Subject: Small robot bicycle for our teaching kits

Hello,

We rent control-engineering kits to technical colleges, and we want to add a desk-top robot bicycle: two wheels in line, steering and driving itself, and staying upright on its own. It must also balance while standing still, because the first lesson starts there. Students set it up by hand, so it has to catch itself from 5 degrees off upright. We need 300 a year.

On the practice course it should do at least 0.5 m/s, climb a ramp of 1 in 10 and turn round within an 800 mm circle. Ready to use, it must fit a case compartment of 250 x 100 x 140 mm (length, width, height) and weigh no more than 800 g.

Our kits come back well used. Students run them into walls at full speed and let them fall over on hard floors, many times a week, always indoors. Fingers are never far away, so nothing that moves fast should be able to catch one.

It has to run for an hour on the lithium packs that we already stock: 11.1 V, 450 mAh, 45 x 24 x 21 mm, with a red two-pin plug and a four-pin balance plug. We want to charge the pack in place with our own chargers, and to change it with a screwdriver without taking the frame apart. Students write the control software themselves and do damage electronics, so a dead processor, sensor or motor driver board must be replaceable without soldering.

We are aiming at 200 euros apiece to make, with any tooling paid off within the first year's 300.

Could you send us a proposal?

Regards,
Head of equipment, teaching-kit rental

## Design

## What standing still demands

Steering can balance a bicycle only while it rolls. At rest, something aboard must push back against the lean. I allow the full 800 g and estimate the centre of mass at 58 mm; the first build must confirm that height.

- Torque at 5°: 0.8 × 9.81 × 0.058 × sin 5° = 0.040 N m.
- Least angular momentum to catch that lean, treating the robot as an upright slab (inertia 4/3 × 0.8 × 0.058² = 0.0036 kg m²): 0.087 × √(0.455 × 0.0036) = 0.0035 N m s.

| Choice | Option | Result |
|---|---|---|
| Balance | Steering alone | Falls at standstill |
| | Tilting gyroscope | Works, but needs a gimbal and a second drive, and always spins at full speed |
| | **Flywheel driven to and fro** | One motor, and a simple law to teach |
| Flywheel | 30 mm, inside the frame | 1/16 of the inertia at equal thickness; the motor soon nears top speed, where it has no torque left |
| | **60 mm, through slots in the frame** | 0.020 N m s |
| Rear drive | Wheel on the gearmotor's 3 mm shaft | A 117 N knock 10 mm out gives about 440 MPa |
| | **Belt to a separate axle** | The knock goes into the frame |

## A 60 mm flywheel in a 38 mm frame

The flywheel is stainless steel, 4 mm thick, with a 7 mm rim and a closed 1.5 mm web. Its inertia is about 3.2 × 10⁻⁵ kg m². At 6,100 rpm (639 rad/s) it stores 0.020 N m s. The brushless motor gives 0.055 N m at peak against the 0.040 needed. Its lasting 0.02 N m holds about 2.8° at 720 g, and only until the flywheel is at top speed, so the firmware must keep the robot close to upright.

Two 3 mm side plates stand 32 mm apart. A frame that enclosed the flywheel would double the length of every cross member. Instead, the rim passes through a 7 × 52 mm slot in each plate and stands 11 mm out. The motor, 42 mm across, bulges through a window.

At up to 19 m/s, a bare rim would catch fingers. A cover with 1.5 mm walls closes each slot, and a shield between the plates closes the frame below and behind the flywheel. No gap that leads to the rim is wider than 4 mm.

## Walls and hard floors

At 720 g and 0.623 m/s the robot carries 0.140 J. If tyre and fork give 2.4 mm, the force peaks at 2 × 0.140 / 0.0024 = 117 N at the front axle. That give is my assumption. A full pack, at 12.6 V, adds 14% to the speed, this force and its stresses.

The steering axis leans back 9°, so 116 N acts square to the stem. At the middle of the lower bearing, 46 mm up, a 4.98 mm stem sees 116 × 46 / 12.1 = 441 MPa. Stainless 303 yields near 240 MPa and would bend. Heat-treated 42CrMo4 yields above 650 MPa, but the stem's sharp shoulder and the repeated knocks still need a fatigue sum. A 10 mm foot spreads the load in the printed fork crown.

In a sideways fall the centre of mass drops about 24 mm, or 0.17 J. With 2 mm of give that is about 170 N. A guard on each side reaches 29 mm from the plate. A straight line from its edge to the plate's lower edge passes the flywheel's cover by nearly 2 mm; with a reach of 24 mm the cover would touch the floor. About 75 N of the blow bends the guard's shelf. At 5 mm thick it sees some 20 MPa; at 3.5 mm it would see 40. What the resin bears in repeated blows, here and in the fork crown, is still to be shown.

## Steering through a leaning stem

Turning within 800 mm, measured over the axle bolt, needs about 26° of steering. I allow 30° each way. A micro servo drives the stem by a toothed belt, 20 to 30 teeth, so the servo turns 45° each way. A pushrod would need two ball links and, at this 3:2 ratio, would not turn the fork in proportion, which muddles a control lesson.

Turning the wheel at rest, with a friction of 1, takes about 3.9 N × 8 mm = 0.03 N m; the 8 mm are 5 mm of trail and some 3 mm for the tyre's contact patch. The drive gives 0.1 N m lasting and 0.28 N m at peak.

The servo stands upright and the stem leans, so the belt runs 9° askew, with one edge tighter. It is a wearing part whose life stays open: if tests show it short, the servo must lean too. A 29 mm key on each side of the head block holds the lean; the two screws, 8 mm apart, would let it tilt.

## Driving the rear wheel

The ramp at 800 g needs 0.8 × 9.81 × 0.1 × 0.0325 = 0.026 N m. A 150:1 gearmotor gives 0.07 N m lasting. At 183 rpm on a 65 mm wheel, speed is 0.62 m/s. Two 16-tooth pulleys sit 57 mm apart on a 146 mm belt.

Both wheels are bought skate wheels, 65 × 20 mm. The front one runs on two 608 bearings. An aluminium coupling and cap fill the same seats in the rear one and lock it to a 5 mm axle.

## What 300 a year pays for

There are thirteen printed shapes. Moulds at a guessed 2,500 euros each would add 2,500 × 13 / 300 = 108 euros to every robot, over half the target. Printing needs no tools. Bearing seats are reamed afterwards, because a press fit needs a truer bore than the print gives.

| Piece | Material | Process |
|---|---|---|
| Side plates, head block, servo mount, battery tray, cradle and cap, deck, guards, flywheel covers and shield, fork | Resin | Resin printing |
| Motor bulkhead | PA12, for the motor's heat | Nylon powder printing |
| Stem | 42CrMo4 | Turned, flats milled, oiled |
| Rear axle | Stainless 303 | Turned, flats milled, ground |
| Spacer ring | Stainless 303 | Turned |
| Flywheel | Stainless 304 | Turned, drilled |
| Flywheel hub, coupling and cap, axle sleeves | 6061-T6 | Turned; all but the sleeves drilled, hub and coupling tapped |
| Servo adapter | 6061-T6 | Turned, flat milled, spline broached |
| Carrier board | FR4 | Etched, assembled |

Motors, servo, wheels, bearings, belts, pulleys and modules are bought.

## One pack, several voltages

The pack feeds the gearmotor at 11.1 V. Modules make 24 V for the balance motor, 5 V for the servo and 3.3 V for logic. Slowing the flywheel returns up to about 9 W, which would push the 24 V up. A shunt brake on the carrier board holds it at about 26 V: four 240 ohm resistors side by side, under the step-up module, take 26² / 60 = 11 W. The flywheel slows at most half the time, so each bears 9 / 2 / 4 = 1.1 W of its 2 W. That rating falls with heat, so their temperature has yet to be worked out. One toggle cuts the power to all drives, through a MOSFET that isn't in the model yet; the flywheel then runs down.

Processor, sensor, display, radio, motor driver and both converters plug into sockets. The drives' leads run in the 5.5 mm space between deck and board and loop round the tail into their plugs. The pack's two plugs come out behind the front wheel, where the charger reaches them.

## Building and mending

1. Lay down the right plate; add head block, servo, balance drive, gearmotor, flywheel shield and deck, then the right flywheel cover.
2. Close with the left plate and fit its flywheel cover. Slide the battery tray in from below and fit the guards.
3. Press in the rear bearings. Slide the axle from the right through wheel and coupling.
4. Fit the board, plugs and modules, then the rear pulleys and belt.
5. Push the stem up through the head and fit the steering belt.

The servo mount and the cradle slide 0.5 mm each way to tension the belts. The tray's recesses in the plates are open below, so eight screws release the pack with the frame closed.

## Check against the brief

| Target | Verdict |
|---|---|
| Balance at rest, catch 5° | To be tested; 0.055 N m against 0.040, less what the motor loses as it speeds up, which must be worked out first |
| 0.5 m/s | Met: 0.62 m/s at 11.1 V, about 0.55 at 9.9 V with the pack nearly empty |
| Ramp 1 in 10 | Met: 0.07 N m against 0.026 |
| 800 mm circle | Met: about 700 mm |
| 250 × 100 × 140 mm | Met: 226 × 96 × 127 mm, with loose plug and switch lever |
| 800 g | Met on an estimate of 720 g |
| Walls and falls | Open: the lower steering bearing must change before the tests |
| No caught fingers | Met: covers over both slots and a shield below and behind the flywheel leave no gap over 4 mm to the rim, and the guards keep the covers off the floor; the wheels push with 0.15 / 0.0325 = 4.6 N at most, and the open belts move at 0.1 m/s |
| One hour | To be tested; 0.45 Ah / 0.4 A = 1.1 h leaves little reserve, and a power budget must confirm the 0.4 A |
| Stocked pack, charged in place | Met: the pocket is 47 × 25.4 × 23 mm, and both plugs are in reach |
| Pack changed with a screwdriver | Met: eight screws, then the pack is pulled off its sticky foam pad |
| Boards changed without soldering | Met: all sit in sockets; the balance motor's built-in driver is changed with its motor, which plugs in |
| 200 euros | Not costed; served by printing and bought wheels and drives, but quotes that include the spline broach are needed before release |
| 300 a year | Served by processes without moulds; the machine hours for 4,500 prints a year aren't worked out yet |

Weak spots still open, to be mended before release:

- The lower steering bearing sees 116 × 59.2 / 13.2 = 520 N in a wall knock, against a static rating of about 280 N. It will dent, and must be larger.
- Steering has no hard stop at 30°; only the firmware limits it there. Fork and head block need one.
- In a fall the front axle bolt also meets the floor, as does the axle pulley on the left or the rear axle's end on the right. These need bumpers.
- The tray screws form their threads in resin, which will wear with many pack changes. The tray needs metal inserts.

design.py (build123d, millimetres) builds the pieces and their assembly, and ends with product, the parts list, where each made piece names the folder of its shop programs. Its other words: bodies: what moves as one, the first standing still; joins: how the copies of a body hold; joints: a tree, each at 0 in the pose drawn; holds_by: the pair that keeps a setting, or hand, or load; stops: copies that meet at the end of a range; couples: gears, screws, belts and cables; rolls: how it runs on the floor; cables: drawn only; order: each copy with the way it comes from, and how far; show: about six seconds of the product at work; along: threaded on before the wire is fixed; in_place: wound, tied or threaded where it sits; yearly: how many are made in a year; spec: the ratings, loads, sizes and flows of such a product; drives: what moves each axis; balances: it walks, flies, swims or balances. Part 1 of 3:

FILE: design.py
"""Self-balancing bicycle robot: a flywheel holds it upright, a servo steers, a gearmotor drives the rear wheel."""
from math import asin, atan2, cos, degrees, hypot, pi, radians, sin, sqrt, tan

from build123d import *


LOW = (Align.CENTER, Align.CENTER, Align.MIN)
HIGH = (Align.CENTER, Align.CENTER, Align.MAX)
LEAD_IN = 0.3

# Wheels: bought skate wheels with two seats for 608 bearings
WHEELBASE = 160
WHEEL_D, WHEEL_W = 65, 20
AXLE_Z, FRONT_X, REAR_X = WHEEL_D / 2, -WHEELBASE / 2, WHEELBASE / 2
HUB_D, HUB_RIM, HUB_WEB_W, HUB_BOSS_D, HUB_WINDOWS, HUB_WINDOW_R = 43, 1.8, 17, 25, 5, 16
ANCHOR_D, ANCHOR_W, ANCHOR_SLOT_R = 55, 5, 24
SKATE_BORE, SKATE_OD, SKATE_SEAT, SKATE_W = 8, 22, 21.94, 7
HUB_BORE = 19
HUB_LAND = WHEEL_W / 2 - SKATE_W
FRONT_CLOCK, REAR_CLOCK = 37, -2

# F685 flanged bearings: their outer rings are pressed into the prints; the rear axle (g6) and the stem (f7) slide through them by hand
BEARING_BORE, SHAFT_D, STEM_D, SHAFT_SLIP_BORE, SHAFT_FLAT = 5, 4.99, 4.98, 5, 0.5
BEARING_OD, BEARING_SEAT, BEARING_W, BEARING_FLANGE_D, BEARING_FLANGE_T = 11, 10.97, 5, 12.5, 1
RING_D, RING_BORE, RING_T, BALL_D, BALL_CIRCLE_D = 7, 5.1, 1, 1.6, 8

# Frame
FRAME_W, PLATE_T = 38, 3
OUTER_Y = FRAME_W / 2
INNER_Y = OUTER_Y - PLATE_T
TOP_Z, BELLY_Z, CHEST_X, CHEST_Z = 93.5, 20, -36.8, 60.6
TAIL_R, TAIL_TOP_X, KEEL_X = 10, 62, 57.5
SCREW_D, SCREW_HOLE, PRINT_HOLE, SCREW_PILOT, PILOT_DEPTH = 2.5, 2.8, 3, 2, 8
SCREW_HEAD_D = 4.8
SPIGOT_D, SPIGOT_H, SPIGOT_FLOAT, PLAY, PUSH_PLAY = 5, 1, 0.3, 0.4, 0.2
TENSION = 0.5  # the servo mount and the cradle slide this far each way, to set the belts
LUG, LUG_DEPTH = 7, 8.5

# Steering: heights are measured up the raked axis from the front axle
RAKE, STEER, STEER_LOCK = 9, 10, 30
HEAD = Location((FRONT_X, 0, AXLE_Z), (0, RAKE, 0))
FORK = HEAD * Rot(0, 0, STEER)
NOSE_FRONT, NOSE_REAR, NOSE_UNDER, NOSE_SEAT = -7.5, 14, 44.5, 60.7
NOSE_SCREWS, NOSE_SCREW_H = (-1.5, 6.5), 53.7
# A key on each side of the head block, along its screws, sets the rake and takes the belt's pull
KEY_FRONT, KEY_L, KEY_W, KEY_H, ARM_W, ARM_T = -5, 29, 6, 1.5, 8, 4
FORK_L, FORK_W, FORK_LEG_T, FORK_TIP, FORK_TIP_R, CROWN_T = 19.5, 41, 4.5, 10, 8, 8
FORK_GAP = FORK_W - 2 * FORK_LEG_T
CROWN_TOP = NOSE_UNDER - BEARING_FLANGE_T - RING_T
STEM_FOOT, STEM_L, STEM_FLAT_L, STEM_CLOCK = CROWN_TOP - CROWN_T, 47, 6, 15
FOOT_D, FOOT_FLAT, COLLAR_D, COLLAR_T = 10, 1.2, 12, 0.5
BOLT_D, BOLT_L, WASHER_T = 6, 50, 1.6
LOCK_WASHER_D, LOCK_WASHER_BORE, LOCK_WASHER_T, LOCK_WASHER_H = 9.2, 5.1, 1.2, 2.2
SLEEVE_D, SLEEVE_BORE, SLEEVE_COLLAR_D, SLEEVE_L = 7.99, 6.1, 11, (WHEEL_W + PLAY) / 2
SLEEVE_COLLAR_L = FORK_GAP / 2 - SLEEVE_L

# 2GT belts and pulleys: teeth, bore, flange, hub, hub length, width between the flanges, set screw
PITCH, PITCH_LINE, BELT_W, BELT_BACK, FLANGE_T = 2, 0.254, 6, 0.63, 1
STEER_PULLEY = dict(teeth=30, bore=SHAFT_SLIP_BORE, flange=22, hub=16, hub_l=7.3, gap=7.2, screw=4)
SERVO_PULLEY = dict(teeth=20, bore=8, flange=16, hub=15.5, hub_l=7.3, gap=7.2, screw=4)
AXLE_PULLEY = dict(teeth=16, bore=SHAFT_SLIP_BORE, flange=12, hub=12, hub_l=4.5, gap=7, screw=3)
MOTOR_PULLEY = dict(AXLE_PULLEY, bore=3)
STEER_CENTRES, DRIVE_CENTRES, DRIVE_SLOPE = 24.8, 57, 52.5
STEER_PULLEY_H = NOSE_SEAT + BEARING_FLANGE_T + LOCK_WASHER_H
DRIVE_PULLEY_Y = -(OUTER_Y + BEARING_FLANGE_T + RING_T)


def belt_middle(pulley):
    return pulley["hub_l"] + FLANGE_T + pulley["gap"] / 2


def tip_radius(pulley):
    return pulley["teeth"] * PITCH / (2 * pi) - PITCH_LINE


def screw_height(pulley):
    return (pulley["hub_l"] + (FLANGE_T if pulley["hub"] == pulley["flange"] else 0)) / 2


def on_head(along, up):
    """(x, z) of a point of the raked nose."""
    point = (HEAD * Pos(along, 0, up)).position
    return point.X, point.Z


STEM_FLAT_AT = STEER_PULLEY_H - STEM_FOOT + screw_height(STEER_PULLEY)

# MG90S servo, with its origin on the shaft at the top of the lugs
SERVO_X = on_head(0, STEER_PULLEY_H + belt_middle(STEER_PULLEY))[0] + STEER_CENTRES
SERVO_DROP, SERVO_L, SERVO_W, SERVO_OFFSET, SERVO_BELOW, SERVO_ABOVE = 7.5, 22.8, 12.2, 5.5, 21, 3
SERVO_LUG_L, SERVO_LUG_T, SERVO_HOLE_PITCH = 32.2, 2.5, 28
SERVO_TOWER_D, SERVO_TOWER_H, SERVO_BOSS_D, SERVO_BOSS_X, SERVO_BOSS_H = 11.6, 8, 5.5, 6, 7.3
SPLINE_D, SPLINE_ROOT_D, SPLINE_TEETH, SPLINE_H, SPLINE_PLAY = 4.8, 4.28, 20, 4, 0.02
SERVO_HOLES = [(SERVO_OFFSET + side * SERVO_HOLE_PITCH / 2, 0) for side in (-1, 1)]
SERVO_Z, SERVO_CLOCK = TOP_Z - SERVO_DROP, 48
SERVO_PULLEY_Z = SERVO_Z + SERVO_TOWER_H + 0.8
MOUNT_SCREWS = [(-40.8, 84), (-28.3, 76)]
SERVO_SCREW_SINK, SERVO_NUT_T = 0.8, 1.2
ADAPTER_D, ADAPTER_L, ADAPTER_FLAT, ADAPTER_FLAT_L = 7.98, 17, 0.4, 6
ADAPTER_SOCKET_L, ADAPTER_WEB, ADAPTER_HOLE, ADAPTER_RECESS_D, ADAPTER_RELIEF_D, ADAPTER_RELIEF_W = 3.7, 4, 2.2, 5, 5, 0.6
ADAPTER_Z = SERVO_Z + SERVO_TOWER_H + SPLINE_H - ADAPTER_SOCKET_L
ADAPTER_FLAT_AT = SERVO_PULLEY_Z - ADAPTER_Z + screw_height(SERVO_PULLEY)

# Balance motor and flywheel: their z axis points to the rear
MOTOR_X, MOTOR_Z, MOTOR_D, MOTOR_CAN_L, MOTOR_COVER_L = 13, 59, 42, 13.5, 18.5
MOTOR_SHAFT_D, MOTOR_SHAFT_L, MOTOR_PILOT_D, MOTOR_PCD, MOTOR_SOCKET_AT = 3.98, 15.5, 12, 28, -27.5
MOTOR_RING_D, MOTOR_RING_T, MOTOR_RING_AT = 6.4, 0.6, 2.65  # the retaining ring on its shaft
MOTOR = Location(Plane((MOTOR_X, 0, MOTOR_Z), x_dir=(0, 0, 1), z_dir=(1, 0, 0)))
WINDOW_X, WINDOW_L, WINDOW_H = -3.4, 33.6, 31.6
BULKHEAD_T, BULKHEAD_LUG_L = 4, 10
BULKHEAD_SCREWS = [(MOTOR_X + BULKHEAD_LUG_L - LUG / 2, MOTOR_Z + side * 19.3) for side in (-1, 1)]
FLYWHEEL_X, FLYWHEEL_D, FLYWHEEL_T, FLYWHEEL_RIM = 24.5, 60, 4, 7
FLYWHEEL_RECESS, FLYWHEEL_CORNER_R, FLYWHEEL_BORE, FLYWHEEL_PCD, FLYWHEEL_SCREWS = 2.5, 1, 8, 14, 4
FLYHUB_D, FLYHUB_T, FLYHUB_BORE, FLYHUB_PILOT_D, FLYHUB_PILOT_L, FLYHUB_SCREW_AT = 20, 7, 4, 7.98, 2, -4
FLYHUB_L = FLYWHEEL_X + FLYWHEEL_RECESS - MOTOR_X - MOTOR_RING_AT
FLYWHEEL = MOTOR * Pos(0, 0, FLYWHEEL_X - MOTOR_X)
FLYHUB = FLYWHEEL * Pos(0, 0, FLYWHEEL_RECESS)
SLOT_X, SLOT_W, SLOT_H = 26.8, 7, 52
# Covers over the slots, and the shield below and behind the flywheel
COVER_R, COVER_T = 32.5, 1.5
SHIELD_X, SHIELD_Z, SHIELD_TOP, SHIELD_T, SHIELD_NOTCH_Z = 32, 21, 72.4, 2, 66.8
SHIELD_SCREWS = [(SHIELD_X + LUG / 2, z) for z in (25, 62)]

# N20 gearmotor and the rear axle
GEARMOTOR_X = REAR_X - DRIVE_CENTRES * cos(radians(DRIVE_SLOPE))
GEARMOTOR_Z = AXLE_Z + DRIVE_CENTRES * sin(radians(DRIVE_SLOPE))
N20_W, N20_H, N20_BOX_L, N20_CAN_L, N20_SHAFT_L, N20_FACE_Y = 12, 10, 9, 15, 10, -18.5
GEARMOTOR = Location(Plane.XZ.shift_origin((GEARMOTOR_X, 0, GEARMOTOR_Z)).offset(-N20_FACE_Y))
CRADLE_SCREW_PITCH, CRADLE_SCREW_DROP = 20.4, 0.6
CRADLE_SCREWS = [(GEARMOTOR_X + side * CRADLE_SCREW_PITCH / 2, GEARMOTOR_Z - CRADLE_SCREW_DROP) for side in (-1, 1)]
CRADLE_L, CRADLE_ROOF, CAP_T, CAP_W, CAP_Y = CRADLE_SCREW_PITCH + LUG, 2, 3, 14, -4
AXLE_L, AXLE_FLAT_L, CLIP_GROOVE_D, CLIP_GROOVE_W = 57, 4.5, 3.2, 0.7
AXLE_END = -DRIVE_PULLEY_Y + AXLE_PULLEY["hub_l"] + AXLE_PULLEY["gap"] + 2 * FLANGE_T
CLIP_Y = OUTER_Y + BEARING_FLANGE_T
COUPLING_D, COUPLING_NOSE_D, COUPLING_BOSS_D, COUPLING_BOSS_L, COUPLING_PCD = 21.9, 18.8, 14, 4.6, 12.5
COUPLING_SCREWS, COUPLING_TAP_L, COUPLING_CAP_T, COUPLING_CAP_BORE = 3, 8, 4, 5.5
COUPLING_SCREW_AT = WHEEL_W / 2 + COUPLING_BOSS_L / 2
AXLE_FLATS = (-DRIVE_PULLEY_Y + screw_height(AXLE_PULLEY), -COUPLING_SCREW_AT)

# Battery tray
TRAY_REAR_X, TRAY_Z, TRAY_TOP, TRAY_WALL, TRAY_FLOOR = 21.6, 12.5, 36, 2, 1.5
TRAY_SCREWS = [(x, z) for x in (-32.7, 18.1) for z in (25, 32.4)]
TRAY_LEAD_IN, TRAY_PILOT_DEPTH, NOTCH_W, NOTCH_DEPTH = 0.8, 6.5, 20, 14
# The trade's short 3S 450 mAh pack, in a pocket with 23 of height over the pad
BATTERY_L, BATTERY_W, BATTERY_H, BATTERY_X, POCKET_L, POCKET_W = 45, 24, 21, -7.3, 47, 25.4
PAD_L, PAD_W, PAD_T = 20, 12, 1

# Deck and fall guards
DECK_X, DECK_L, DECK_W, DECK_T, POST, POST_H = 15, 96, 59, 2.5, 7, 5.5
POSTS = [(DECK_X + i * (DECK_L - POST) / 2, j * (DECK_W - POST) / 2) for i in (-1, 1) for j in (-1, 1)]
DECK_SCREW_X, DECK_SCREW_PITCH, DECK_SCREW_Z = 14, 20.5, 89
DECK_SCREWS = [(DECK_SCREW_X + i * DECK_SCREW_PITCH, DECK_SCREW_Z) for i in (-1, 0, 1)]
GUARD_X, GUARD_L, GUARD_REACH, GUARD_T, GUARD_SHELF_T, GUARD_Z = DECK_SCREW_X - DECK_SCREW_PITCH / 2, 28.4, 29, 3, 5, 78.5
DECK_OPENINGS = [(-19, 0, 16, 30), (GUARD_X, 0, 12, 30), (GEARMOTOR_X + 3, 9, 17, 10)]  # x, y, length, width; none over the flywheel

# Carrier board; the places on it are measured like those of the frame
BOARD_Z, BOARD_T, BOARD_HOLE = TOP_Z + DECK_T + POST_H, 1.6, 2.7
BOARD_TOP = BOARD_Z + BOARD_T
CONTACT, GRIP = 1.2, 0.02
GRID, PIN, PIN_HOLE, TAIL_L, SOCKET_H, HEADER_H, MODULE_T = 2.54, 0.64, 1, 2.8, 8.5, 2.5, 1.3
MODULE_Z = BOARD_TOP + SOCKET_H + HEADER_H
# Plug-in modules: centre, size, and rows of pins as (dx, dy, count, angle)
MODULES = {
    "Regulator": dict(at=(-18.1, -17.3), size=(17, 22), rows=[(i * 2 * GRID, j * 3.75 * GRID, 2, 0) for j in (-1, 1) for i in (-1, 1)]),
    "Display": dict(at=(3.3, -16), size=(24.7, 27), rows=[(0, 12, 4, 0)]),
    "Sensor": dict(at=(26.1, -18.2), size=(20.3, 15.6), rows=[(0, 6.5, 8, 0)]),
    "Driver": dict(at=(46.6, -19), size=(20.3, 18.6), rows=[(0, j * 3 * GRID, 8, 0) for j in (-1, 1)]),
    "Booster": dict(at=(-15.3, 12.5), size=(26, 17), rows=[(i * 4.5 * GRID, -GRID, 4, 90) for i in (-1, 1)]),
    "Radio": dict(at=(26, -2.5), size=(19.6, 14.9), rows=[(8.3, 0, 4, 90)]),
    "Core": dict(at=(26.5, 17), size=(53, 22.9), rows=[(0, j * 3 * GRID, 20, 0) for j in (-1, 1)]),
}
SENSOR_POST, SENSOR_HOLE, DISPLAY_HOLE, DISPLAY_HOLE_PITCH = (19.2, -23), 3.2, 2, (20.7, 23.4)
# The shunt brake lies flat on the board, under the step-up module
BRAKE_RESISTORS = [(x, y) for y in (13, 18) for x in (-20, -10)]
BRAKE_TRANSISTOR, BRAKE_COMPARATOR = (-19.5, 7), (-9, 7)
SWITCH_AT, SWITCH_PIVOT_H, SWITCH_THROW = (5.8, 1.4), 15, 42
# The power lead comes up through two plain holes and bows down into its pads, which relieves them
POWER_X, POWER_PITCH, POWER_PAD_Y, RELIEF_Y, RELIEF_HOLE = -21.75, 3.5, -14, -23, 1.7
POWER_PADS, RELIEF_HOLES = ([(POWER_X + side * POWER_PITCH / 2, y) for side in (-1, 1)] for y in (POWER_PAD_Y, RELIEF_Y))
# The serial lead is relieved in the same way
SERIAL_PAD_X, SERIAL_RELIEF_X, SERIAL_Y, SERIAL_RELIEF_HOLE = 38.5, 46.5, -3.5, 1.5
# Sockets at the tail: x and y of the row of pins, count
ZH_PITCH, ZH_PIN, ZH_HOLE, ZH_H, ZH_DEPTH = 1.5, 0.5, 0.7, 3.7, 6
PH_PITCH, PH_HOLE, PH_H, PH_DEPTH, PH_MOUTH = 2, 0.8, 4.8, 7.6, 6.25
SERVO_HEADER, GEARMOTOR_HEADER = (57.2, -7.9, 3), (46.5, -19, 2)
ENCODER_SOCKET, MOTOR_SOCKET = (58, -0.2, 4), (56.7, 12.7, 8)
HEADER_REACH, DUPONT_L = 4, 14
# Loose plugs: where the wires enter, and the way that the plug points
POWER_PLUG = Plane((-40.2, -39.5, 53), x_dir=(-0.14, 0, 1), z_dir=(-1, 0, -0.14))
BATTERY_PLUG = Plane((-39, -7, 45), x_dir=(0, 0.5, 1), z_dir=(-0.4, -1, 0.5))
BALANCE_PLUG = Plane((-41.5, 13, 53), x_dir=(0, 0, 1), z_dir=(0, 1, 0))
SERIAL_PLUG = Plane((106, -28, 89.4), x_dir=(1, -0.3, 0.5), z_dir=(0.5, 0, -1))


def pin_row(x, y, count, angle=90, pitch=GRID):
    steps = [(k - (count - 1) / 2) * pitch for k in range(count)]
    return [(x + s * cos(radians(angle)), y + s * sin(radians(angle))) for s in steps]


def module_pins(name, x=0, y=0):
    return [pin for dx, dy, count, angle in MODULES[name]["rows"] for pin in pin_row(x + dx, y + dy, count, angle)]


def nose_screws():
    return [on_head(along, NOSE_SCREW_H) for along in NOSE_SCREWS]


def fixed_screws():
    return nose_screws() + BULKHEAD_SCREWS + DECK_SCREWS + SHIELD_SCREWS


def head_key(more=0):
    """The key's outline, that much wider and longer, round the front axle's centre."""
    with BuildSketch(mode=Mode.PRIVATE) as key:
        with Locations(Rot(0, 0, -RAKE) * Pos(KEY_FRONT + KEY_L / 2, NOSE_SCREW_H)):
            RectangleRounded(KEY_L + more, KEY_W + more, 1 + more / 2)
    return key.sketch


def screw_openings(d):
    """Holes in a side plate, and slots along the belts for the servo mount and the cradle."""
    with BuildSketch(mode=Mode.PRIVATE) as openings:
        with Locations(*fixed_screws(), *TRAY_SCREWS):
            Circle(d / 2)
        for points, slope in ((MOUNT_SCREWS, 0), (CRADLE_SCREWS, -DRIVE_SLOPE)):
            with Locations(*points):
                SlotCenterToCenter(2 * TENSION, d, rotation=slope)
    return openings.sketch


def nose_outline():
    """Top front, bottom front and bottom rear corner of the nose."""
    x, z = on_head(NOSE_FRONT, NOSE_UNDER)
    return [(x + (TOP_Z - z) * tan(radians(RAKE)), TOP_Z), (x, z), on_head(NOSE_REAR, NOSE_UNDER)]


def shifted(points, x, z):
    return [(px - x, pz - z) for px, pz in points]


def side_fixings(points, inset=0, depth=PILOT_DEPTH):
    """A locating spigot with a pilot hole on both sides of a cross member, at each (x, z)."""
    with Locations(*[Plane((x, side * (INNER_Y + SPIGOT_H), z), z_dir=(0, side, 0)) for x, z in points for side in (-1, 1)]):
        with Locations((0, 0, -LEAD_IN)):
            Cylinder(SPIGOT_D / 2, SPIGOT_H + inset - LEAD_IN, align=HIGH)
        Cone(SPIGOT_D / 2, SPIGOT_D / 2 - LEAD_IN, LEAD_IN, align=HIGH)
        Cylinder(SCREW_PILOT / 2, depth, align=HIGH, mode=Mode.SUBTRACT)


def rims(part, radius):
    """The circular edges of that radius."""
    return part.edges().filter_by(GeomType.CIRCLE).filter_by(lambda edge: abs(edge.radius - radius) < 1e-4)


# ---------------------------------------------------------------- printed pieces

def make_left_plate():
    """Its inner face lies on y = 0."""
    def tangent(x, z, side):
        angle = atan2(z - AXLE_Z, x - REAR_X) + side * (pi / 2 - asin(TAIL_R / hypot(x - REAR_X, z - AXLE_Z)))
        return REAR_X + TAIL_R * cos(angle), AXLE_Z + TAIL_R * sin(angle)

    lower, upper = tangent(KEEL_X, BELLY_Z, 1), tangent(TAIL_TOP_X, TOP_Z, -1)
    with BuildPart() as plate:
        with BuildSketch(Plane.XZ):
            with BuildLine():
                Polyline(upper, (TAIL_TOP_X, TOP_Z), *nose_outline(), (CHEST_X, CHEST_Z), (CHEST_X, BELLY_Z), (KEEL_X, BELLY_Z), lower)
                ThreePointArc(lower, (REAR_X + TAIL_R, AXLE_Z), upper)
            make_face()
            with Locations((WINDOW_X, MOTOR_Z)):
                Rectangle(WINDOW_L, WINDOW_H, mode=Mode.SUBTRACT)
            with Locations((SLOT_X, MOTOR_Z)):
                Rectangle(SLOT_W, SLOT_H, mode=Mode.SUBTRACT)
            with Locations((GEARMOTOR_X, GEARMOTOR_Z)):
                Rectangle(N20_W + 2 * TENSION, N20_H + 2 * TENSION, mode=Mode.SUBTRACT)
            with Locations((REAR_X, AXLE_Z)):
                Circle(BEARING_SEAT / 2, mode=Mode.SUBTRACT)
            add(screw_openings(PRINT_HOLE), mode=Mode.SUBTRACT)
        extrude(amount=PLATE_T)
        chamfer(rims(plate, BEARING_SEAT / 2).sort_by(Axis.Y)[0], LEAD_IN)
        # The slot's ends are relieved inside, where the rim comes nearest
        slot_ends = [edge for edge in plate.edges().filter_by(Axis.X).group_by(Axis.Y)[-1] if abs(edge.length - SLOT_W) < 1e-4]
        chamfer(slot_ends, 1)
        # The lower edge leads the tray in
        chamfer(plate.edges().filter_by(Axis.X).group_by(Axis.Z)[0].sort_by(Axis.Y)[-1], TRAY_LEAD_IN)
        # Groove for the head block's key
        with BuildSketch(Plane.XZ):
            with Locations((FRONT_X, AXLE_Z)):
                add(head_key(PUSH_PLAY))
        extrude(amount=KEY_H, mode=Mode.SUBTRACT)
        # Recesses for the spigots; the tray's are open below, so that it comes out with the plates in place
        with BuildSketch(Plane.XZ):
            add(screw_openings(SPIGOT_D + PLAY))
            with Locations(*TRAY_SCREWS):
                Rectangle(SPIGOT_D + PLAY, TRAY_TOP - BELLY_Z, align=(Align.CENTER, Align.MAX))
            # One round recess each locates the deck, the bulkhead and the shield; their others are drawn out along the row
            for points, slope in ((DECK_SCREWS[::2], 0), (BULKHEAD_SCREWS[1:] + SHIELD_SCREWS[1:], 90)):
                with Locations(*points):
                    SlotCenterToCenter(2 * SPIGOT_FLOAT, SPIGOT_D + PLAY, rotation=slope)
        extrude(amount=SPIGOT_H, mode=Mode.SUBTRACT)
    return plate.part


def make_right_plate():
    """The left plate, mirrored"""
    return mirror(make_left_plate(), Plane.XZ)


def make_head_block():
    """Its origin is the front axle's centre."""
    outline = nose_outline()
    with BuildPart() as block:
        with BuildSketch(Plane.XZ):
            Polygon(*shifted(outline + [(outline[-1][0], TOP_Z)], FRONT_X, AXLE_Z), align=None)
        extrude(amount=INNER_Y, both=True)
        with Locations(Rot(0, RAKE, 0)):
            with Locations((0, 0, NOSE_SEAT)):
                Cylinder(BEARING_FLANGE_D / 2 + LEAD_IN, 5, align=LOW, mode=Mode.SUBTRACT)
                Cylinder(BEARING_SEAT / 2, NOSE_SEAT, align=HIGH, mode=Mode.SUBTRACT)
        chamfer(rims(block, BEARING_SEAT / 2), LEAD_IN)
        with BuildSketch(*[Plane.XZ.offset(y) for y in (-INNER_Y, INNER_Y - ARM_T)]):
            add(head_key(ARM_W - KEY_W))
        extrude(amount=ARM_T)
        with BuildSketch(*[Plane.XZ.offset(y) for y in (-INNER_Y - KEY_H, INNER_Y)]):
            add(head_key())
        extrude(amount=KEY_H)
        chamfer([edge for k in (0, -1) for edge in block.faces().sort_by(Axis.Y)[k].edges()], LEAD_IN)
        with Locations(*[Plane((x, side * (INNER_Y + KEY_H), z), z_dir=(0, side, 0)) for x, z in shifted(nose_screws(), FRONT_X, AXLE_Z) for side in (-1, 1)]):
            Cylinder(SCREW_PILOT / 2, PILOT_DEPTH, align=HIGH, mode=Mode.SUBTRACT)
    return block.part


def make_servo_mount():
    """Its origin is on the servo's shaft, in the top face. All below that face is"""
    screws = shifted(MOUNT_SCREWS, SERVO_X, TOP_Z)
    front, rear = nose_outline()[-1][0] - SERVO_X + TENSION, screws[1][0] + LUG / 2
    with BuildPart() as mount:
        with Locations(((front + rear) / 2, 0, 0)):
            Box(rear - front, 2 * INNER_Y, DECK_T, align=HIGH)
        # Cheeks on both sides of the servo
        with BuildSketch(*[Plane.XZ.offset(y) for y in (-INNER_Y, INNER_Y - LUG_DEPTH)]):
            corners = [(x - LUG / 2, z - LUG / 2) for x, z in screws]
            Polygon((corners[0][0], 0), *corners, (rear, corners[1][1]), (rear, 0), align=None)
        extrude(amount=LUG_DEPTH)
        # Seat for the servo's lugs
        with Locations((SERVO_OFFSET, 0, 0)):
            Box(SERVO_LUG_L + 3, 2 * (INNER_Y - LUG_DEPTH), SERVO_DROP, align=HIGH)
        with Locations((SERVO_OFFSET, 0, -SERVO_DROP)):
            Box(SERVO_L + 0.4, SERVO_W + 0.4, SERVO_ABOVE + 0.3, align=LOW, mode=Mode.SUBTRACT)
        # Keyhole for the MG90S's tower and for the boss of its middle gear
        with BuildSketch():
            Circle((SERVO_TOWER_D + PLAY) / 2)
            SlotCenterPoint((SERVO_BOSS_X / 2, 0), (SERVO_BOSS_X, 0), SERVO_BOSS_D + 2 * PLAY)
            with Locations(*SERVO_HOLES):
                Circle(1.2)
        extrude(amount=-SERVO_DROP, mode=Mode.SUBTRACT)
        # The screws' heads are half sunk, to pass under the pulley; the front seat opens into the keyhole
        with BuildSketch():
            SlotCenterPoint((SERVO_HOLES[0][0] / 2, 0), SERVO_HOLES[0], 4 + PLAY)
            with Locations(SERVO_HOLES[1]):
                Circle((4 + PLAY) / 2)
        extrude(amount=-SERVO_SCREW_SINK, mode=Mode.SUBTRACT)
        side_fixings(screws)
    return mount.part


def make_bulkhead():
    """Sintered nylon, which bears the motor's heat. Its origin is the middle of the motor's face"""
    screws = shifted(BULKHEAD_SCREWS, MOTOR_X, MOTOR_Z)
    with BuildPart() as bulkhead:
        with BuildSketch(Plane.YZ):
            Rectangle(2 * INNER_Y, 2 * screws[1][1] + LUG)
            Circle((MOTOR_PILOT_D + PLAY) / 2, mode=Mode.SUBTRACT)
            with PolarLocations(MOTOR_PCD / 2, 3, start_angle=90):
                Circle(1.7, mode=Mode.SUBTRACT)
        extrude(amount=BULKHEAD_T)
        chamfer(rims(bulkhead, (MOTOR_PILOT_D + PLAY) / 2), LEAD_IN)
        with BuildSketch(Plane.YZ):
            with GridLocations(2 * INNER_Y - LUG_DEPTH, 2 * screws[1][1], 2, 2):
                Rectangle(LUG_DEPTH, LUG)
        extrude(amount=BULKHEAD_LUG_L)
        # Over the battery it ends level with the motor
        with Locations((BULKHEAD_T / 2, 0, -MOTOR_D / 2)):
            Box(BULKHEAD_T, 2 * INNER_Y, LUG, align=HIGH, mode=Mode.SUBTRACT)
        side_fixings(screws)
    return bulkhead.part


def make_battery_tray():
    """Its origin is under the middle of the battery. It slides up between the plates, and their screws bear on its spigots."""
    middle, length, width = (CHEST_X + TRAY_REAR_X) / 2 - BATTERY_X, TRAY_REAR_X - CHEST_X, 2 * INNER_Y - PUSH_PLAY
    with BuildPart() as tray:
        with Locations((middle, 0, 0)):
            Box(length, width, TRAY_TOP - TRAY_Z, align=LOW)
        chamfer(tray.edges().filter_by(Axis.X).group_by(Axis.Z)[-1], TRAY_LEAD_IN)
        with BuildSketch(Plane.XY.offset(TRAY_FLOOR)):
            RectangleRounded(POCKET_L, POCKET_W, 1)
            # The walls are thick only in the corners, where the screws go, beyond the pack's ends
            RectangleRounded(POCKET_L - 2 * TRAY_WALL, 2 * (INNER_Y - TRAY_WALL), 0.8)
            with Locations((middle, 0)):
                RectangleRounded(length - 2 * TRAY_WALL, 2 * (INNER_Y - LUG_DEPTH), 1)
        extrude(amount=TRAY_TOP, mode=Mode.SUBTRACT)
        # Notches for finger and thumb to take the pack out; the plates cover them
        with BuildSketch(Plane.XZ.shift_origin((0, 0, TRAY_TOP - TRAY_Z))):
            RectangleRounded(NOTCH_W, 2 * NOTCH_DEPTH, 6)
        extrude(amount=INNER_Y, both=True, mode=Mode.SUBTRACT)
        side_fixings(shifted(TRAY_SCREWS, BATTERY_X, TRAY_Z), PUSH_PLAY / 2, TRAY_PILOT_DEPTH)
    return tray.part


def make_cradle():
    """Its origin is on the gearmotor's axis. The motor stands proud of it, so that the cap squeezes"""
    under, top = PLAY - N20_H / 2, N20_H / 2 + CRADLE_ROOF
    can_end = N20_FACE_Y + N20_BOX_L + N20_CAN_L
    with BuildPart() as cradle:
        with BuildSketch(Plane.XZ):
            with Locations((0, (under + top) / 2)):
                Rectangle(CRADLE_L, top - under)
            Rectangle(N20_W + PLAY, N20_H, mode=Mode.SUBTRACT)
        extrude(amount=INNER_Y, both=True)
        # Room for the encoder
        with Locations((0, (can_end + INNER_Y) / 2, 0)):
            Box(N20_W + 1, INNER_Y - can_end, 2 * top, mode=Mode.SUBTRACT)
        # A rib between the gearbox's plates keeps the motor from sliding
        with Locations((0, N20_FACE_Y + 6.5, N20_H / 2)):
            Box(N20_W + PLAY, 2.8, 0.7, align=HIGH)
        with Locations(*[(side * CRADLE_SCREW_PITCH / 2, CAP_Y, under) for side in (-1, 1)]):
            Cylinder(SCREW_PILOT / 2, PILOT_DEPTH, align=LOW, mode=Mode.SUBTRACT)
        side_fixings(shifted(CRADLE_SCREWS, GEARMOTOR_X, GEARMOTOR_Z))
    return cradle.part


def make_cradle_cap():
    """Clamps the gearmotor in the cradle"""
    with BuildPart() as cap:
        with BuildSketch():
            RectangleRounded(CRADLE_L, CAP_W, 2)
            with GridLocations(CRADLE_SCREW_PITCH, 0, 2, 1):
                Circle(PRINT_HOLE / 2, mode=Mode.SUBTRACT)
        extrude(amount=-CAP_T)
    return cap.part


def make_deck():
    """Its origin is in its underside, above the middle of the wheelbase."""
    screws = shifted(DECK_SCREWS, 0, TOP_Z)
    with BuildPart() as deck:
        with BuildSketch():
            with Locations((DECK_X, 0)):
                RectangleRounded(DECK_L, DECK_W, 1)
            for x, y, length, width in DECK_OPENINGS:
                with Locations((x, y)):
                    RectangleRounded(length, width, 2, mode=Mode.SUBTRACT)
        extrude(amount=DECK_T)
        with BuildSketch():
            with Locations(*POSTS):
                RectangleRounded(POST, POST, 1)
        extrude(amount=DECK_T + POST_H)
        with Locations(*POSTS):
            Cylinder(PRINT_HOLE / 2, DECK_T + POST_H, align=LOW, mode=Mode.SUBTRACT)
        # Ribs with a lug at each end, between the side plates
        for x, z in screws:
            with Locations((x, 0, 0)):
                Box(2, 2 * INNER_Y, LUG / 2 - z, align=HIGH)
                with GridLocations(0, 2 * INNER_Y - LUG_DEPTH, 1, 2):
                    Box(LUG, LUG_DEPTH, LUG / 2 - z, align=HIGH)
        side_fixings(screws)
    return deck.part


def make_guard():
    """Takes a fall before the flywheel's cover does. Its origin is between its screws, on the plate."""
    top, under = TOP_Z - DECK_SCREW_Z - PLAY, GUARD_Z - DECK_SCREW_Z
    head_x, head_z = shifted(BULKHEAD_SCREWS, GUARD_X, DECK_SCREW_Z)[-1]
    with BuildPart() as guard:
        with BuildSketch(Plane.YZ) as profile:
            Polygon((0, top), (-GUARD_T, top), (-GUARD_T, under + GUARD_SHELF_T), (-GUARD_REACH, under + GUARD_SHELF_T),
                    (-GUARD_REACH, under), (0, under), align=None)
            fillet(profile.vertices().sort_by_distance((-GUARD_T, under + GUARD_SHELF_T))[0], 2.8)
            fillet(profile.vertices().group_by(Axis.X)[0], 0.8)
        extrude(amount=GUARD_L / 2, both=True)
        with BuildSketch(Plane.XZ):
            with GridLocations(DECK_SCREW_PITCH, 0, 2, 1):
                Circle(PRINT_HOLE / 2)
            # Room for the flywheel cover's upper corner and its screw, at both ends, so that it fits either side
            with Locations((-head_x, head_z), (head_x, head_z)):
                Circle(LUG / 2 + PLAY)
        extrude(amount=GUARD_REACH, mode=Mode.SUBTRACT)
    return guard.part


def make_flywheel_cover():
    """Closes a plate's slot over the rim. Its origin is in the slot's middle, on the plate; upside down, it fits the right side."""
    screws = shifted(BULKHEAD_SCREWS, SLOT_X, MOTOR_Z)
    front, height = screws[0][0] - LUG / 2, 2 * screws[1][1] + LUG
    with BuildPart() as cover:
        with BuildSketch(Plane.XZ):
            with Locations((front / 2, 0)):
                RectangleRounded(-front, height, LUG / 2)
        extrude(amount=GUARD_T)
        # The hood runs round the flywheel's axis, and ends at the plate
        with Locations((0, OUTER_Y, 0)):
            Cylinder(COVER_R, SLOT_W + 2 * COVER_T, rotation=(0, 90, 0))
            Cylinder(COVER_R - COVER_T, SLOT_W, rotation=(0, 90, 0), mode=Mode.SUBTRACT)
        Box(3 * COVER_R, 3 * COVER_R, 3 * COVER_R, align=(Align.CENTER, Align.MIN, Align.CENTER), mode=Mode.SUBTRACT)
        with BuildSketch(Plane.XZ):
            with Locations(*screws):
                Circle(PRINT_HOLE / 2)
        extrude(amount=GUARD_T, mode=Mode.SUBTRACT)
        # Room for the screws' heads beside the hood
        with BuildSketch(Plane.XZ.offset(GUARD_T)):
            with Locations(*screws):
                Circle(SCREW_HEAD_D / 2 + PLAY)
        extrude(amount=COVER_R, mode=Mode.SUBTRACT)
    return cover.part


def make_flywheel_shield():
    """Closes the frame below and behind the flywheel. Its origin is at the foot of its wall's front face."""
    screws = shifted(SHIELD_SCREWS, SHIELD_X, SHIELD_Z)
    front, corner = TRAY_REAR_X + PLAY - SHIELD_X, (Align.MIN, Align.CENTER, Align.MIN)
    with BuildPart() as shield:
        Box(SHIELD_T, 2 * INNER_Y, SHIELD_TOP - SHIELD_Z, align=corner)
        with Locations((front, 0, 0)):
            Box(SHIELD_T - front, 2 * INNER_Y, SHIELD_T, align=corner)
        with Locations(*[(0, 0, z - LUG / 2) for _, z in screws]), GridLocations(0, 2 * INNER_Y - LUG_DEPTH, 1, 2):
            Box(LUG, LUG_DEPTH, LUG, align=corner)
        # Room for the cradle's cap and its screws, also while the shield moves across on to its spigots
        across_play = SPIGOT_H + PLAY
        with Locations((0, CAP_Y + across_play / 2, SHIELD_NOTCH_Z - SHIELD_Z)):
            Box(3 * SHIELD_T, CAP_W + 2 * PLAY + across_play, 10, align=LOW, mode=Mode.SUBTRACT)
        # Notch for the key to the hub's set screws
        with Locations((front, 0, 0)):
            Box(2 * (FLYWHEEL_X - SHIELD_X - front), 3, 3 * SHIELD_T, mode=Mode.SUBTRACT)
        side_fixings(screws)
    return shield.part


def make_fork():
    """Its origin is the axle's centre, and z is the steering axis."""
    with BuildPart() as fork:
        with BuildSketch(Plane.XZ) as side:
            with Locations((0, (CROWN_TOP - FORK_TIP) / 2)):
                Rectangle(FORK_L, CROWN_TOP + FORK_TIP)
            fillet(side.vertices().group_by(Axis.Y)[0], FORK_TIP_R)
            Circle((BOLT_D + PLAY) / 2, mode=Mode.SUBTRACT)
        extrude(amount=FORK_W / 2, both=True)
        with BuildSketch(Plane.YZ) as gap:
            Rectangle(FORK_GAP, 2 * STEM_FOOT)
            fillet(gap.vertices(), 3)
        extrude(amount=FORK_L, both=True, mode=Mode.SUBTRACT)
        fillet([edge for face in fork.faces().filter_by(Axis.Y) if abs(face.center().Y) > FORK_W / 2 - 1 for edge in face.outer_wire().edges()], 0.6)
        # D-shaped socket for the stem's foot, with room for epoxy, so that the crown carries no strain
        with BuildSketch(Plane.XY.offset(STEM_FOOT).rotated((0, 0, STEM_CLOCK - 90))):
            Circle((FOOT_D + PUSH_PLAY) / 2)
            with Locations(((FOOT_D + PUSH_PLAY) / 2, 0)):
                Rectangle(2 * FOOT_FLAT, FOOT_D, mode=Mode.SUBTRACT)
        extrude(amount=CROWN_T, mode=Mode.SUBTRACT)
        chamfer(fork.faces().sort_by(Axis.Z)[-1].inner_wires()[0].edges(), LEAD_IN)
    return fork.part


# ---------------------------------------------------------------- machined pieces

def shaft_flat(radius, depth, middle, length, angle=0):
    """A flat for a set screw, facing that many degrees from +x."""
    with Locations(Rot(0, 0, angle) * Pos(radius, 0, middle)):
        Box(2 * depth, 2 * radius, length, mode=Mode.SUBTRACT)


def make_stem():
    """Its flats face +x. The foot spreads a knock in the fork's crown, its flat turns the fork, and the collar takes the weight"""
    with BuildPart() as stem:
        Cylinder(STEM_D / 2, STEM_L, align=LOW)
        Cylinder(FOOT_D / 2, CROWN_T, align=LOW)
        with Locations((0, 0, CROWN_T)):
            Cylinder(COLLAR_D / 2, COLLAR_T, align=LOW)
            Cylinder(RING_D / 2, RING_T, align=LOW)
        chamfer([stem.edges().sort_by(Axis.Z)[k] for k in (0, -1)], LEAD_IN)
        shaft_flat(STEM_D / 2, SHAFT_FLAT, STEM_FLAT_AT, STEM_FLAT_L)
        shaft_flat(COLLAR_D / 2, (COLLAR_D - FOOT_D) / 2 + FOOT_FLAT, 0, 2 * (CROWN_T + RING_T))
    return stem.part


def make_rear_axle():
    """Its origin is the wheel's centre, and the pulley sits at +z. Flats and groove are"""
    with BuildPart() as axle:
        with Locations((0, 0, AXLE_END)):
            Cylinder(SHAFT_D / 2, AXLE_L, align=HIGH)
        chamfer(rims(axle, SHAFT_D / 2), LEAD_IN)
        with BuildSketch(Plane.XY.offset(-CLIP_Y)):  # DIN 6799 clip
            Circle(SHAFT_D)
            Circle(CLIP_GROOVE_D / 2, mode=Mode.SUBTRACT)
        extrude(amount=-CLIP_GROOVE_W, mode=Mode.SUBTRACT)
        for middle in AXLE_FLATS:
            shaft_flat(SHAFT_D / 2, SHAFT_FLAT, middle, AXLE_FLAT_L)
    return axle.part


def make_spacer_ring():
    """Bears on a bearing's inner ring only"""
    with BuildPart() as ring:
        Cylinder(RING_D / 2, RING_T, align=LOW)
        Hole(RING_BORE / 2)
    return ring.part


def make_axle_sleeve():
    """Adapts a 608 bearing to the M6 bolt; two meet in the wheel's middle, so that the nut can't pinch the bearings"""
    with BuildPart() as sleeve:
        Cylinder(SLEEVE_D / 2, SLEEVE_L, align=LOW)
        with Locations((0, 0, SLEEVE_L)):
            Cylinder(SLEEVE_COLLAR_D / 2, SLEEVE_COLLAR_L, align=LOW)
        chamfer([sleeve.edges().sort_by(Axis.Z)[k] for k in (0, -1)], LEAD_IN)
        Hole(SLEEVE_BORE / 2)
    return sleeve.part


def make_coupling():
    """Sits in a 608 seat of the rear wheel and locks it to the axle"""
    nose = -HUB_LAND + PLAY
    with BuildPart() as coupling:
        with BuildSketch(Plane.XZ) as profile:
            Polygon((SHAFT_SLIP_BORE / 2, nose), (COUPLING_NOSE_D / 2, nose), (COUPLING_NOSE_D / 2, HUB_LAND), (COUPLING_D / 2, HUB_LAND),
                    (COUPLING_D / 2, WHEEL_W / 2), (COUPLING_BOSS_D / 2, WHEEL_W / 2), (COUPLING_BOSS_D / 2, WHEEL_W / 2 + COUPLING_BOSS_L),
                    (SHAFT_SLIP_BORE / 2, WHEEL_W / 2 + COUPLING_BOSS_L), align=None)
            ends = profile.vertices().group_by(Axis.Y)
            chamfer(ends[0] + ends[-1] + profile.vertices().group_by(Axis.X)[-1], LEAD_IN)
        revolve(axis=Axis.Z)
        with Locations((0, 0, nose)), PolarLocations(COUPLING_PCD / 2, COUPLING_SCREWS, start_angle=60):
            Cylinder(SCREW_D / 2, COUPLING_TAP_L, align=LOW, mode=Mode.SUBTRACT)
        with Locations((0, 0, COUPLING_SCREW_AT)):
            Cylinder(1.5, COUPLING_BOSS_D, rotation=(0, 90, 0), align=LOW, mode=Mode.SUBTRACT)
    return coupling.part


def make_coupling_cap():
    """Three screws draw it toward the coupling and clamp the wheel's land"""
    with BuildPart() as cap:
        Cylinder(COUPLING_D / 2, COUPLING_CAP_T, align=LOW)
        chamfer(rims(cap, COUPLING_D / 2), LEAD_IN)
        Hole(COUPLING_CAP_BORE / 2)
        with PolarLocations(COUPLING_PCD / 2, COUPLING_SCREWS, start_angle=60):
            Hole(SCREW_HOLE / 2)
    return cap.part


def spline_outline(more=0):
    """The corners of the MG90S's spline, that much larger across."""
    corners = ((SPLINE_ROOT_D, -0.4), (SPLINE_D, -0.1), (SPLINE_D, 0.1), (SPLINE_ROOT_D, 0.4))
    return [((d + more) / 2 * cos(2 * pi * (k + share) / SPLINE_TEETH), (d + more) / 2 * sin(2 * pi * (k + share) / SPLINE_TEETH))
            for k in range(SPLINE_TEETH) for d, share in corners]


def make_servo_adapter():
    """Its broached socket fits the servo's 4.8 mm spline of 20 teeth, and its screw draws it on to the shaft's end"""
    with BuildPart() as adapter:
        Cylinder(ADAPTER_D / 2, ADAPTER_L, align=LOW)
        chamfer(rims(adapter, ADAPTER_D / 2), LEAD_IN)
        with BuildSketch():
            Polygon(*spline_outline(SPLINE_PLAY), align=None)
        extrude(amount=ADAPTER_SOCKET_L, mode=Mode.SUBTRACT)
        Cone(ADAPTER_RELIEF_D / 2, ADAPTER_RELIEF_D / 2 - 1, 1, align=LOW, mode=Mode.SUBTRACT)
        # Room for the broach's chips
        with Locations((0, 0, ADAPTER_SOCKET_L)):
            Cylinder(ADAPTER_RELIEF_D / 2, ADAPTER_RELIEF_W, align=HIGH, mode=Mode.SUBTRACT)
        with Locations((0, 0, ADAPTER_L)):
            CounterBoreHole(ADAPTER_HOLE / 2, ADAPTER_RECESS_D / 2, ADAPTER_L - ADAPTER_SOCKET_L - ADAPTER_WEB)
        shaft_flat(ADAPTER_D / 2, ADAPTER_FLAT, ADAPTER_FLAT_AT, ADAPTER_FLAT_L)
    return adapter.part


def make_flywheel():
    """A heavy rim on a closed web, which can't catch a finger or a lead."""
    recess_r = FLYWHEEL_D / 2 - FLYWHEEL_RIM
    with BuildPart() as flywheel:
        Cylinder(FLYWHEEL_D / 2, FLYWHEEL_T, align=LOW)
        Cylinder(recess_r, FLYWHEEL_RECESS, align=LOW, mode=Mode.SUBTRACT)
        Hole(FLYWHEEL_BORE / 2)
        fillet(rims(flywheel, recess_r).sort_by(Axis.Z)[-1], FLYWHEEL_CORNER_R)
        chamfer([*rims(flywheel, FLYWHEEL_D / 2), *(rims(flywheel, r).sort_by(Axis.Z)[0] for r in (recess_r, FLYWHEEL_BORE / 2))], LEAD_IN)
        with PolarLocations(FLYWHEEL_PCD / 2, FLYWHEEL_SCREWS, start_angle=45):
            Hole(SCREW_HOLE / 2)
    return flywheel.part


def make_flywheel_hub():
    """Its nose stops on the ring of the motor's shaft, which sets the wheel in its slots. Its set screws stand square to each other,
    and a key reaches them from below, between the tray and the rim"""
    with BuildPart() as hub:
        Cylinder(FLYHUB_D / 2, FLYHUB_T, align=HIGH)
        Cylinder(MOTOR_RING_D / 2, FLYHUB_L, align=HIGH)
        Cylinder(FLYHUB_PILOT_D / 2, FLYHUB_PILOT_L, align=LOW)
        Hole(FLYHUB_BORE / 2)
        chamfer([*rims(hub, FLYHUB_D / 2), rims(hub, FLYHUB_PILOT_D / 2).sort_by(Axis.Z)[-1], rims(hub, FLYHUB_BORE / 2).sort_by(Axis.Z)[0]], LEAD_IN)
        with PolarLocations(FLYWHEEL_PCD / 2, FLYWHEEL_SCREWS, start_angle=45):
            Hole(SCREW_D / 2)
        with Locations((0, 0, FLYHUB_SCREW_AT)), PolarLocations(0, 2, angular_range=180):
            Cylinder(1.5, FLYHUB_D, rotation=(0, 90, 0), align=LOW, mode=Mode.SUBTRACT)
    return hub.part


def board_holes():
    """Diameter and places of the holes for leads, by part."""
    holes = {name: (PIN_HOLE, module_pins(name, *module["at"])) for name, module in MODULES.items()}
    holes["Switch"] = (PIN_HOLE, pin_row(*SWITCH_AT, 3, 0))
    holes["Servo header"] = (PIN_HOLE, pin_row(*SERVO_HEADER))
    holes["Gearmotor header"] = (PIN_HOLE, pin_row(*GEARMOTOR_HEADER))
    holes["Encoder socket"] = (ZH_HOLE, pin_row(*ENCODER_SOCKET, pitch=ZH_PITCH))
    holes["Motor socket"] = (PH_HOLE, pin_row(*MOTOR_SOCKET, pitch=PH_PITCH))
    holes["Power lead"] = (1.2, POWER_PADS)
    holes["Serial lead"] = (PIN_HOLE, pin_row(SERIAL_PAD_X, SERIAL_Y, 4))
    return holes


def relief_holes():
    return [(RELIEF_HOLE, RELIEF_HOLES), (SERIAL_RELIEF_HOLE, pin_row(SERIAL_RELIEF_X, SERIAL_Y, 4))]


def make_carrier_board():
    with BuildPart() as board:
        with BuildSketch():
            with Locations((DECK_X, 0)):
                RectangleRounded(DECK_L, DECK_W, 1)
            for diameter, places in [(BOARD_HOLE, POSTS), (SENSOR_HOLE, [SENSOR_POST]), *relief_holes(), *board_holes().values()]:
                with Locations(*places):
                    Circle(diameter / 2, mode=Mode.SUBTRACT)
        extrude(amount=BOARD_T)
    return board.part


# ---------------------------------------------------------------- bought mechanical parts

def make_wheel_hub():
    with BuildPart() as hub:
        Cylinder(HUB_D / 2, WHEEL_W)
        with BuildSketch(Plane.XY.offset(HUB_WEB_W / 2), Plane.XY.offset(-(HUB_WEB_W + WHEEL_W) / 2)):
            Circle(HUB_D / 2 - HUB_RIM)
            Circle(HUB_BOSS_D / 2, mode=Mode.SUBTRACT)
        extrude(amount=WHEEL_W / 2, mode=Mode.SUBTRACT)
        with BuildSketch():
            with PolarLocations(HUB_WINDOW_R, HUB_WINDOWS):
                Ellipse(2.7, 6.2)
            with PolarLocations(HUB_WINDOW_R, HUB_WINDOWS, start_angle=180 / HUB_WINDOWS):
                SlotOverall(5, 2.4)
            Circle(HUB_BORE / 2)
        extrude(amount=WHEEL_W, both=True, mode=Mode.SUBTRACT)
        with Locations((0, 0, HUB_LAND), (0, 0, -WHEEL_W / 2)):
            Cylinder(SKATE_SEAT / 2, SKATE_W, align=LOW, mode=Mode.SUBTRACT)
        extrude(anchor_ring(), amount=ANCHOR_W / 2, both=True)
    return hub.part


def anchor_ring():
    """The slotted fin of the hub that the tyre is cast through."""
    with BuildSketch(mode=Mode.PRIVATE) as ring:
        Circle(ANCHOR_D / 2)
        Circle(HUB_D / 2, mode=Mode.SUBTRACT)
        with PolarLocations(ANCHOR_SLOT_R, 2 * HUB_WINDOWS):
            SlotOverall(8.5, 3.2, rotation=90, mode=Mode.SUBTRACT)
    return ring.sketch


def make_tyre():
    shoulder = WHEEL_D / 2 - WHEEL_W / 2
    with BuildPart() as tyre:
        with BuildSketch(Plane.XZ):
            with BuildLine():
                Polyline((shoulder, WHEEL_W / 2), (HUB_D / 2, WHEEL_W / 2), (HUB_D / 2, -WHEEL_W / 2), (shoulder, -WHEEL_W / 2))
                ThreePointArc((shoulder, -WHEEL_W / 2), (WHEEL_D / 2, 0), (shoulder, WHEEL_W / 2))
            make_face()
        revolve(axis=Axis.Z)
        extrude(anchor_ring(), amount=ANCHOR_W / 2, both=True, mode=Mode.SUBTRACT)
    return tyre.part


def make_tube(outside, bore, length):
    with BuildPart() as tube:
        Cylinder(outside / 2, length, align=LOW)
        Hole(bore / 2)
    return tube.part


def make_flanged_outer_ring():
    """The flange's inner face lies on z = 0, and the ring runs toward -z."""
    with BuildPart() as ring:
        Cylinder(BEARING_OD / 2, BEARING_W - BEARING_FLANGE_T, align=HIGH)
        Cylinder(BEARING_FLANGE_D / 2, BEARING_FLANGE_T, align=LOW)
        Hole(3.65)
        with Locations((0, 0, BEARING_FLANGE_T - BEARING_W / 2)):
            Torus(BALL_CIRCLE_D / 2, BALL_D / 2 + GRIP, mode=Mode.SUBTRACT)
        # The shields lie below the rings' faces
        with Locations((0, 0, BEARING_FLANGE_T), (0, 0, BEARING_FLANGE_T - BEARING_W)):
            Cylinder(4.85, 0.4, mode=Mode.SUBTRACT)
    return ring.part


def make_flanged_inner_ring():
    with BuildPart() as ring:
        Cylinder(3.45, BEARING_W, align=LOW)
        with Locations((0, 0, BEARING_W / 2)):
            Torus(BALL_CIRCLE_D / 2, BALL_D / 2)
        Hole(BEARING_BORE / 2)
    return ring.part


def make_pulley(teeth, bore, flange, hub, hub_l, gap, screw):
    """A 2GT pulley standing on its hub, with set screw holes toward +x and +y."""
    tip = tip_radius(dict(teeth=teeth))
    top = hub_l + gap + 2 * FLANGE_T
    with BuildPart() as pulley:
        Cylinder(hub / 2, hub_l, align=LOW)
        with Locations((0, 0, hub_l), (0, 0, top - FLANGE_T)):
            Cylinder(flange / 2, FLANGE_T, align=LOW)
        inner_edges = [edge for edge in rims(pulley, flange / 2) if hub_l + 0.5 < edge.center().Z < top - 0.5]
        chamfer(inner_edges, 0.4)
        with BuildSketch(Plane.XY.offset(hub_l + FLANGE_T)):
            Circle(tip)
            with PolarLocations(tip - 0.16, teeth):
                Circle(0.6, mode=Mode.SUBTRACT)
        extrude(amount=gap)
        # Seam where the upper flange is staked on
        with BuildSketch(Plane.XY.offset(top)):
            Circle(tip - 0.9)
            Circle(tip - 1.2, mode=Mode.SUBTRACT)
        extrude(amount=-0.2, mode=Mode.SUBTRACT)
        Hole(bore / 2)
        with Locations((0, 0, screw_height(dict(hub=hub, hub_l=hub_l, flange=flange)))), PolarLocations(0, 2, angular_range=180):
            Cylinder(screw / 2, hub, rotation=(0, 90, 0), align=LOW, mode=Mode.SUBTRACT)
    return pulley.part


def make_drive_belt():
    """It runs round the origin and round x = DRIVE_CENTRES."""
    tip = tip_radius(AXLE_PULLEY)
    with BuildPart() as belt:
        with BuildSketch():
            with Locations((DRIVE_CENTRES / 2, 0)):
                SlotCenterToCenter(DRIVE_CENTRES, 2 * (tip + BELT_BACK))
                SlotCenterToCenter(DRIVE_CENTRES, 2 * tip, mode=Mode.SUBTRACT)
                with GridLocations(PITCH, 2 * (tip - 0.15), int(DRIVE_CENTRES / PITCH) - 2, 2):
                    Circle(0.55)
        extrude(amount=BELT_W / 2, both=True)
    return belt.part

def make_steering_belt():
    """It runs round the upright servo pulley at the origin, and round the raked steering pulley."""
    large, small = tip_radius(STEER_PULLEY), tip_radius(SERVO_PULLEY)
    rise = on_head(0, STEER_PULLEY_H + belt_middle(STEER_PULLEY))[1] - SERVO_PULLEY_Z - belt_middle(SERVO_PULLEY)
    stem = Location((-STEER_CENTRES, 0, rise), (0, RAKE, 0))
    half = 90 - degrees(asin((large - small) / STEER_CENTRES))

    def across(centre, radius, angle):
        return Plane(centre * Rot(0, 0, angle) * Pos(radius + BELT_BACK / 2, 0, 0) * Rot(90, 0, 0))

    with BuildPart() as belt:
        for centre, radius, start, wrap in ((stem, large, half, 360 - 2 * half), (Location(), small, -half, 2 * half)):
            with BuildSketch(across(centre, radius, start)):
                Rectangle(BELT_BACK, BELT_W)
            revolve(axis=Axis(centre), revolution_arc=wrap)
        for side in (-1, 1):
            ends = across(stem, large, side * half), across(Location(), small, side * half)
            with BuildSketch(*ends):
                Rectangle(BELT_BACK, BELT_W)
            loft(ruled=True)
            run = ends[1].origin - ends[0].origin
            shares = [k * PITCH / run.length for k in range(2, int(run.length / PITCH))]
            with Locations(*[Location(ends[0].origin + run * t - Vector(0, side * 0.45, 0), (0, RAKE * (1 - t), 0)) for t in shares]):
                Cylinder(0.55, BELT_W - 0.3)
    return belt.part


def make_pan_screw(d, length, head_d, head_h, point=False):
    """A cross-recessed pan head screw; with a point it forms its own thread."""
    with BuildPart() as screw:
        Cylinder(head_d / 2, head_h, align=LOW)
        fillet(screw.edges().sort_by(Axis.Z)[-1], 0.55 * head_h)
        with BuildSketch(Plane.XZ, Plane.YZ):
            Polygon((-0.3 * head_d, head_h), (-0.1 * head_d, 0.3 * head_h), (0.1 * head_d, 0.3 * head_h), (0.3 * head_d, head_h), align=None)
        extrude(amount=0.06 * head_d, both=True, mode=Mode.SUBTRACT)
        Cylinder(d / 2, length, align=HIGH)
        chamfer(screw.edges().sort_by(Axis.Z)[0], (0.39 if point else 0.12) * d)
    return screw.part


def make_button_screw(d, length, head_d, head_h):
    with BuildPart() as screw:
        Cylinder(head_d / 2, head_h, align=LOW)
        fillet(screw.edges().sort_by(Axis.Z)[-1], 0.85 * head_h)
        Cylinder(d / 2, length, align=HIGH)
        with BuildSketch(Plane.XY.offset(head_h)):
            RegularPolygon(0.3 * d, 6, major_radius=False)
        extrude(amount=-0.8 * head_h, mode=Mode.SUBTRACT)
    return screw.part


def make_set_screw(d, length):
    with BuildPart() as screw:
        Cylinder(d / 2, length, align=HIGH)
        chamfer(screw.edges().sort_by(Axis.Z)[0], 0.12 * d)
        with BuildSketch():
            RegularPolygon(d / 4, 6, major_radius=False)
        extrude(amount=-0.39 * length, mode=Mode.SUBTRACT)
    return screw.part


def hexagon(flats, height):
    """A hexagon with its corners chamfered, standing on z = 0."""
    with BuildPart(mode=Mode.PRIVATE) as prism:
        Cylinder(flats / sqrt(3) + 0.01, height, align=LOW)
        chamfer(prism.edges().filter_by(GeomType.CIRCLE), 0.07 * flats)
        with BuildSketch():
            RegularPolygon(flats / 2, 6, major_radius=False)
        extrude(amount=height, mode=Mode.INTERSECT)
    return prism.part


def make_nut(d, flats, height):
    with BuildPart() as nut:
        add(hexagon(flats, height))
        Hole(d / 2)
    return nut.part


def make_servo_nut():
    """Square, so that the servo's wall keeps it from turning"""
    with BuildPart() as nut:
        Box(4, 4, SERVO_NUT_T, align=LOW)
        Hole(1)
    return nut.part


def make_axle_bolt():
    with BuildPart() as bolt:
        add(hexagon(10, 4))
        Cylinder(BOLT_D / 2, BOLT_L, align=HIGH)
        chamfer(bolt.edges().sort_by(Axis.Z)[0], 0.6)
    return bolt.part


def make_lock_washer():
    """Free, it is 2.4 high; the pulley is pushed down on it with about 40 N and preloads the stem's bearings."""
    radius, rise = (LOCK_WASHER_D + LOCK_WASHER_BORE) / 4, LOCK_WASHER_H - LOCK_WASHER_T
    with BuildPart() as washer:
        with BuildLine():
            Helix(rise / 0.98, rise, radius, center=(0, 0, LOCK_WASHER_T / 2))
        with BuildSketch(Plane.XZ):
            with Locations((radius, LOCK_WASHER_T / 2)):
                Rectangle((LOCK_WASHER_D - LOCK_WASHER_BORE) / 2, LOCK_WASHER_T)
        sweep(is_frenet=True)
    return washer.part


def make_clip():
    with BuildPart() as clip:
        with BuildSketch():
            Circle(3.5)
            Circle(CLIP_GROOVE_D / 2, mode=Mode.SUBTRACT)
            with Locations((2, 0)):
                Rectangle(4, 2.7, mode=Mode.SUBTRACT)
        extrude(amount=0.6)
    return clip.part


# ---------------------------------------------------------------- bought drives

def make_motor_can():
    """The motor's face lies on z = 0. Its pilot"""
    with BuildPart() as can:
        Cylinder(MOTOR_D / 2, MOTOR_CAN_L, align=HIGH)
        fillet(can.edges().sort_by(Axis.Z)[-1], 1.2)
        # The groove behind its rim
        with Locations((0, 0, 1 - MOTOR_CAN_L)):
            Torus(MOTOR_D / 2 + 0.1, 0.3, mode=Mode.SUBTRACT)
        with Locations((0, 0, -3.5)):
            Cylinder(MOTOR_D / 2 - 0.8, MOTOR_CAN_L, align=HIGH, mode=Mode.SUBTRACT)
        Cylinder(MOTOR_PILOT_D / 2, 2, align=LOW)
        Cylinder(5, 15, align=HIGH)
        Hole(MOTOR_SHAFT_D / 2 + 0.02)
        with PolarLocations(MOTOR_PCD / 2, 3):
            Hole(1.5, depth=4)
    return can.part


def make_motor_cover():
    with BuildPart() as cover:
        with Locations((0, 0, -MOTOR_CAN_L)):
            Cylinder(MOTOR_D / 2, MOTOR_COVER_L, align=HIGH)
            fillet(cover.edges().sort_by(Axis.Z)[0], 0.8)
            Cylinder(MOTOR_D / 2 - 1.2, MOTOR_COVER_L - 1.2, align=HIGH, mode=Mode.SUBTRACT)
            # Recesses of the snap tabs
            with PolarLocations(0, 2, start_angle=68), PolarLocations(MOTOR_D / 2, 2, angular_range=32):
                Box(1.5, 4.6, 5.4, align=HIGH, mode=Mode.SUBTRACT)
        # Opening for the socket
        with Locations((MOTOR_D / 2, 0, MOTOR_SOCKET_AT)):
            Box(8, zh_width(8), ZH_H, mode=Mode.SUBTRACT)
    return cover.part
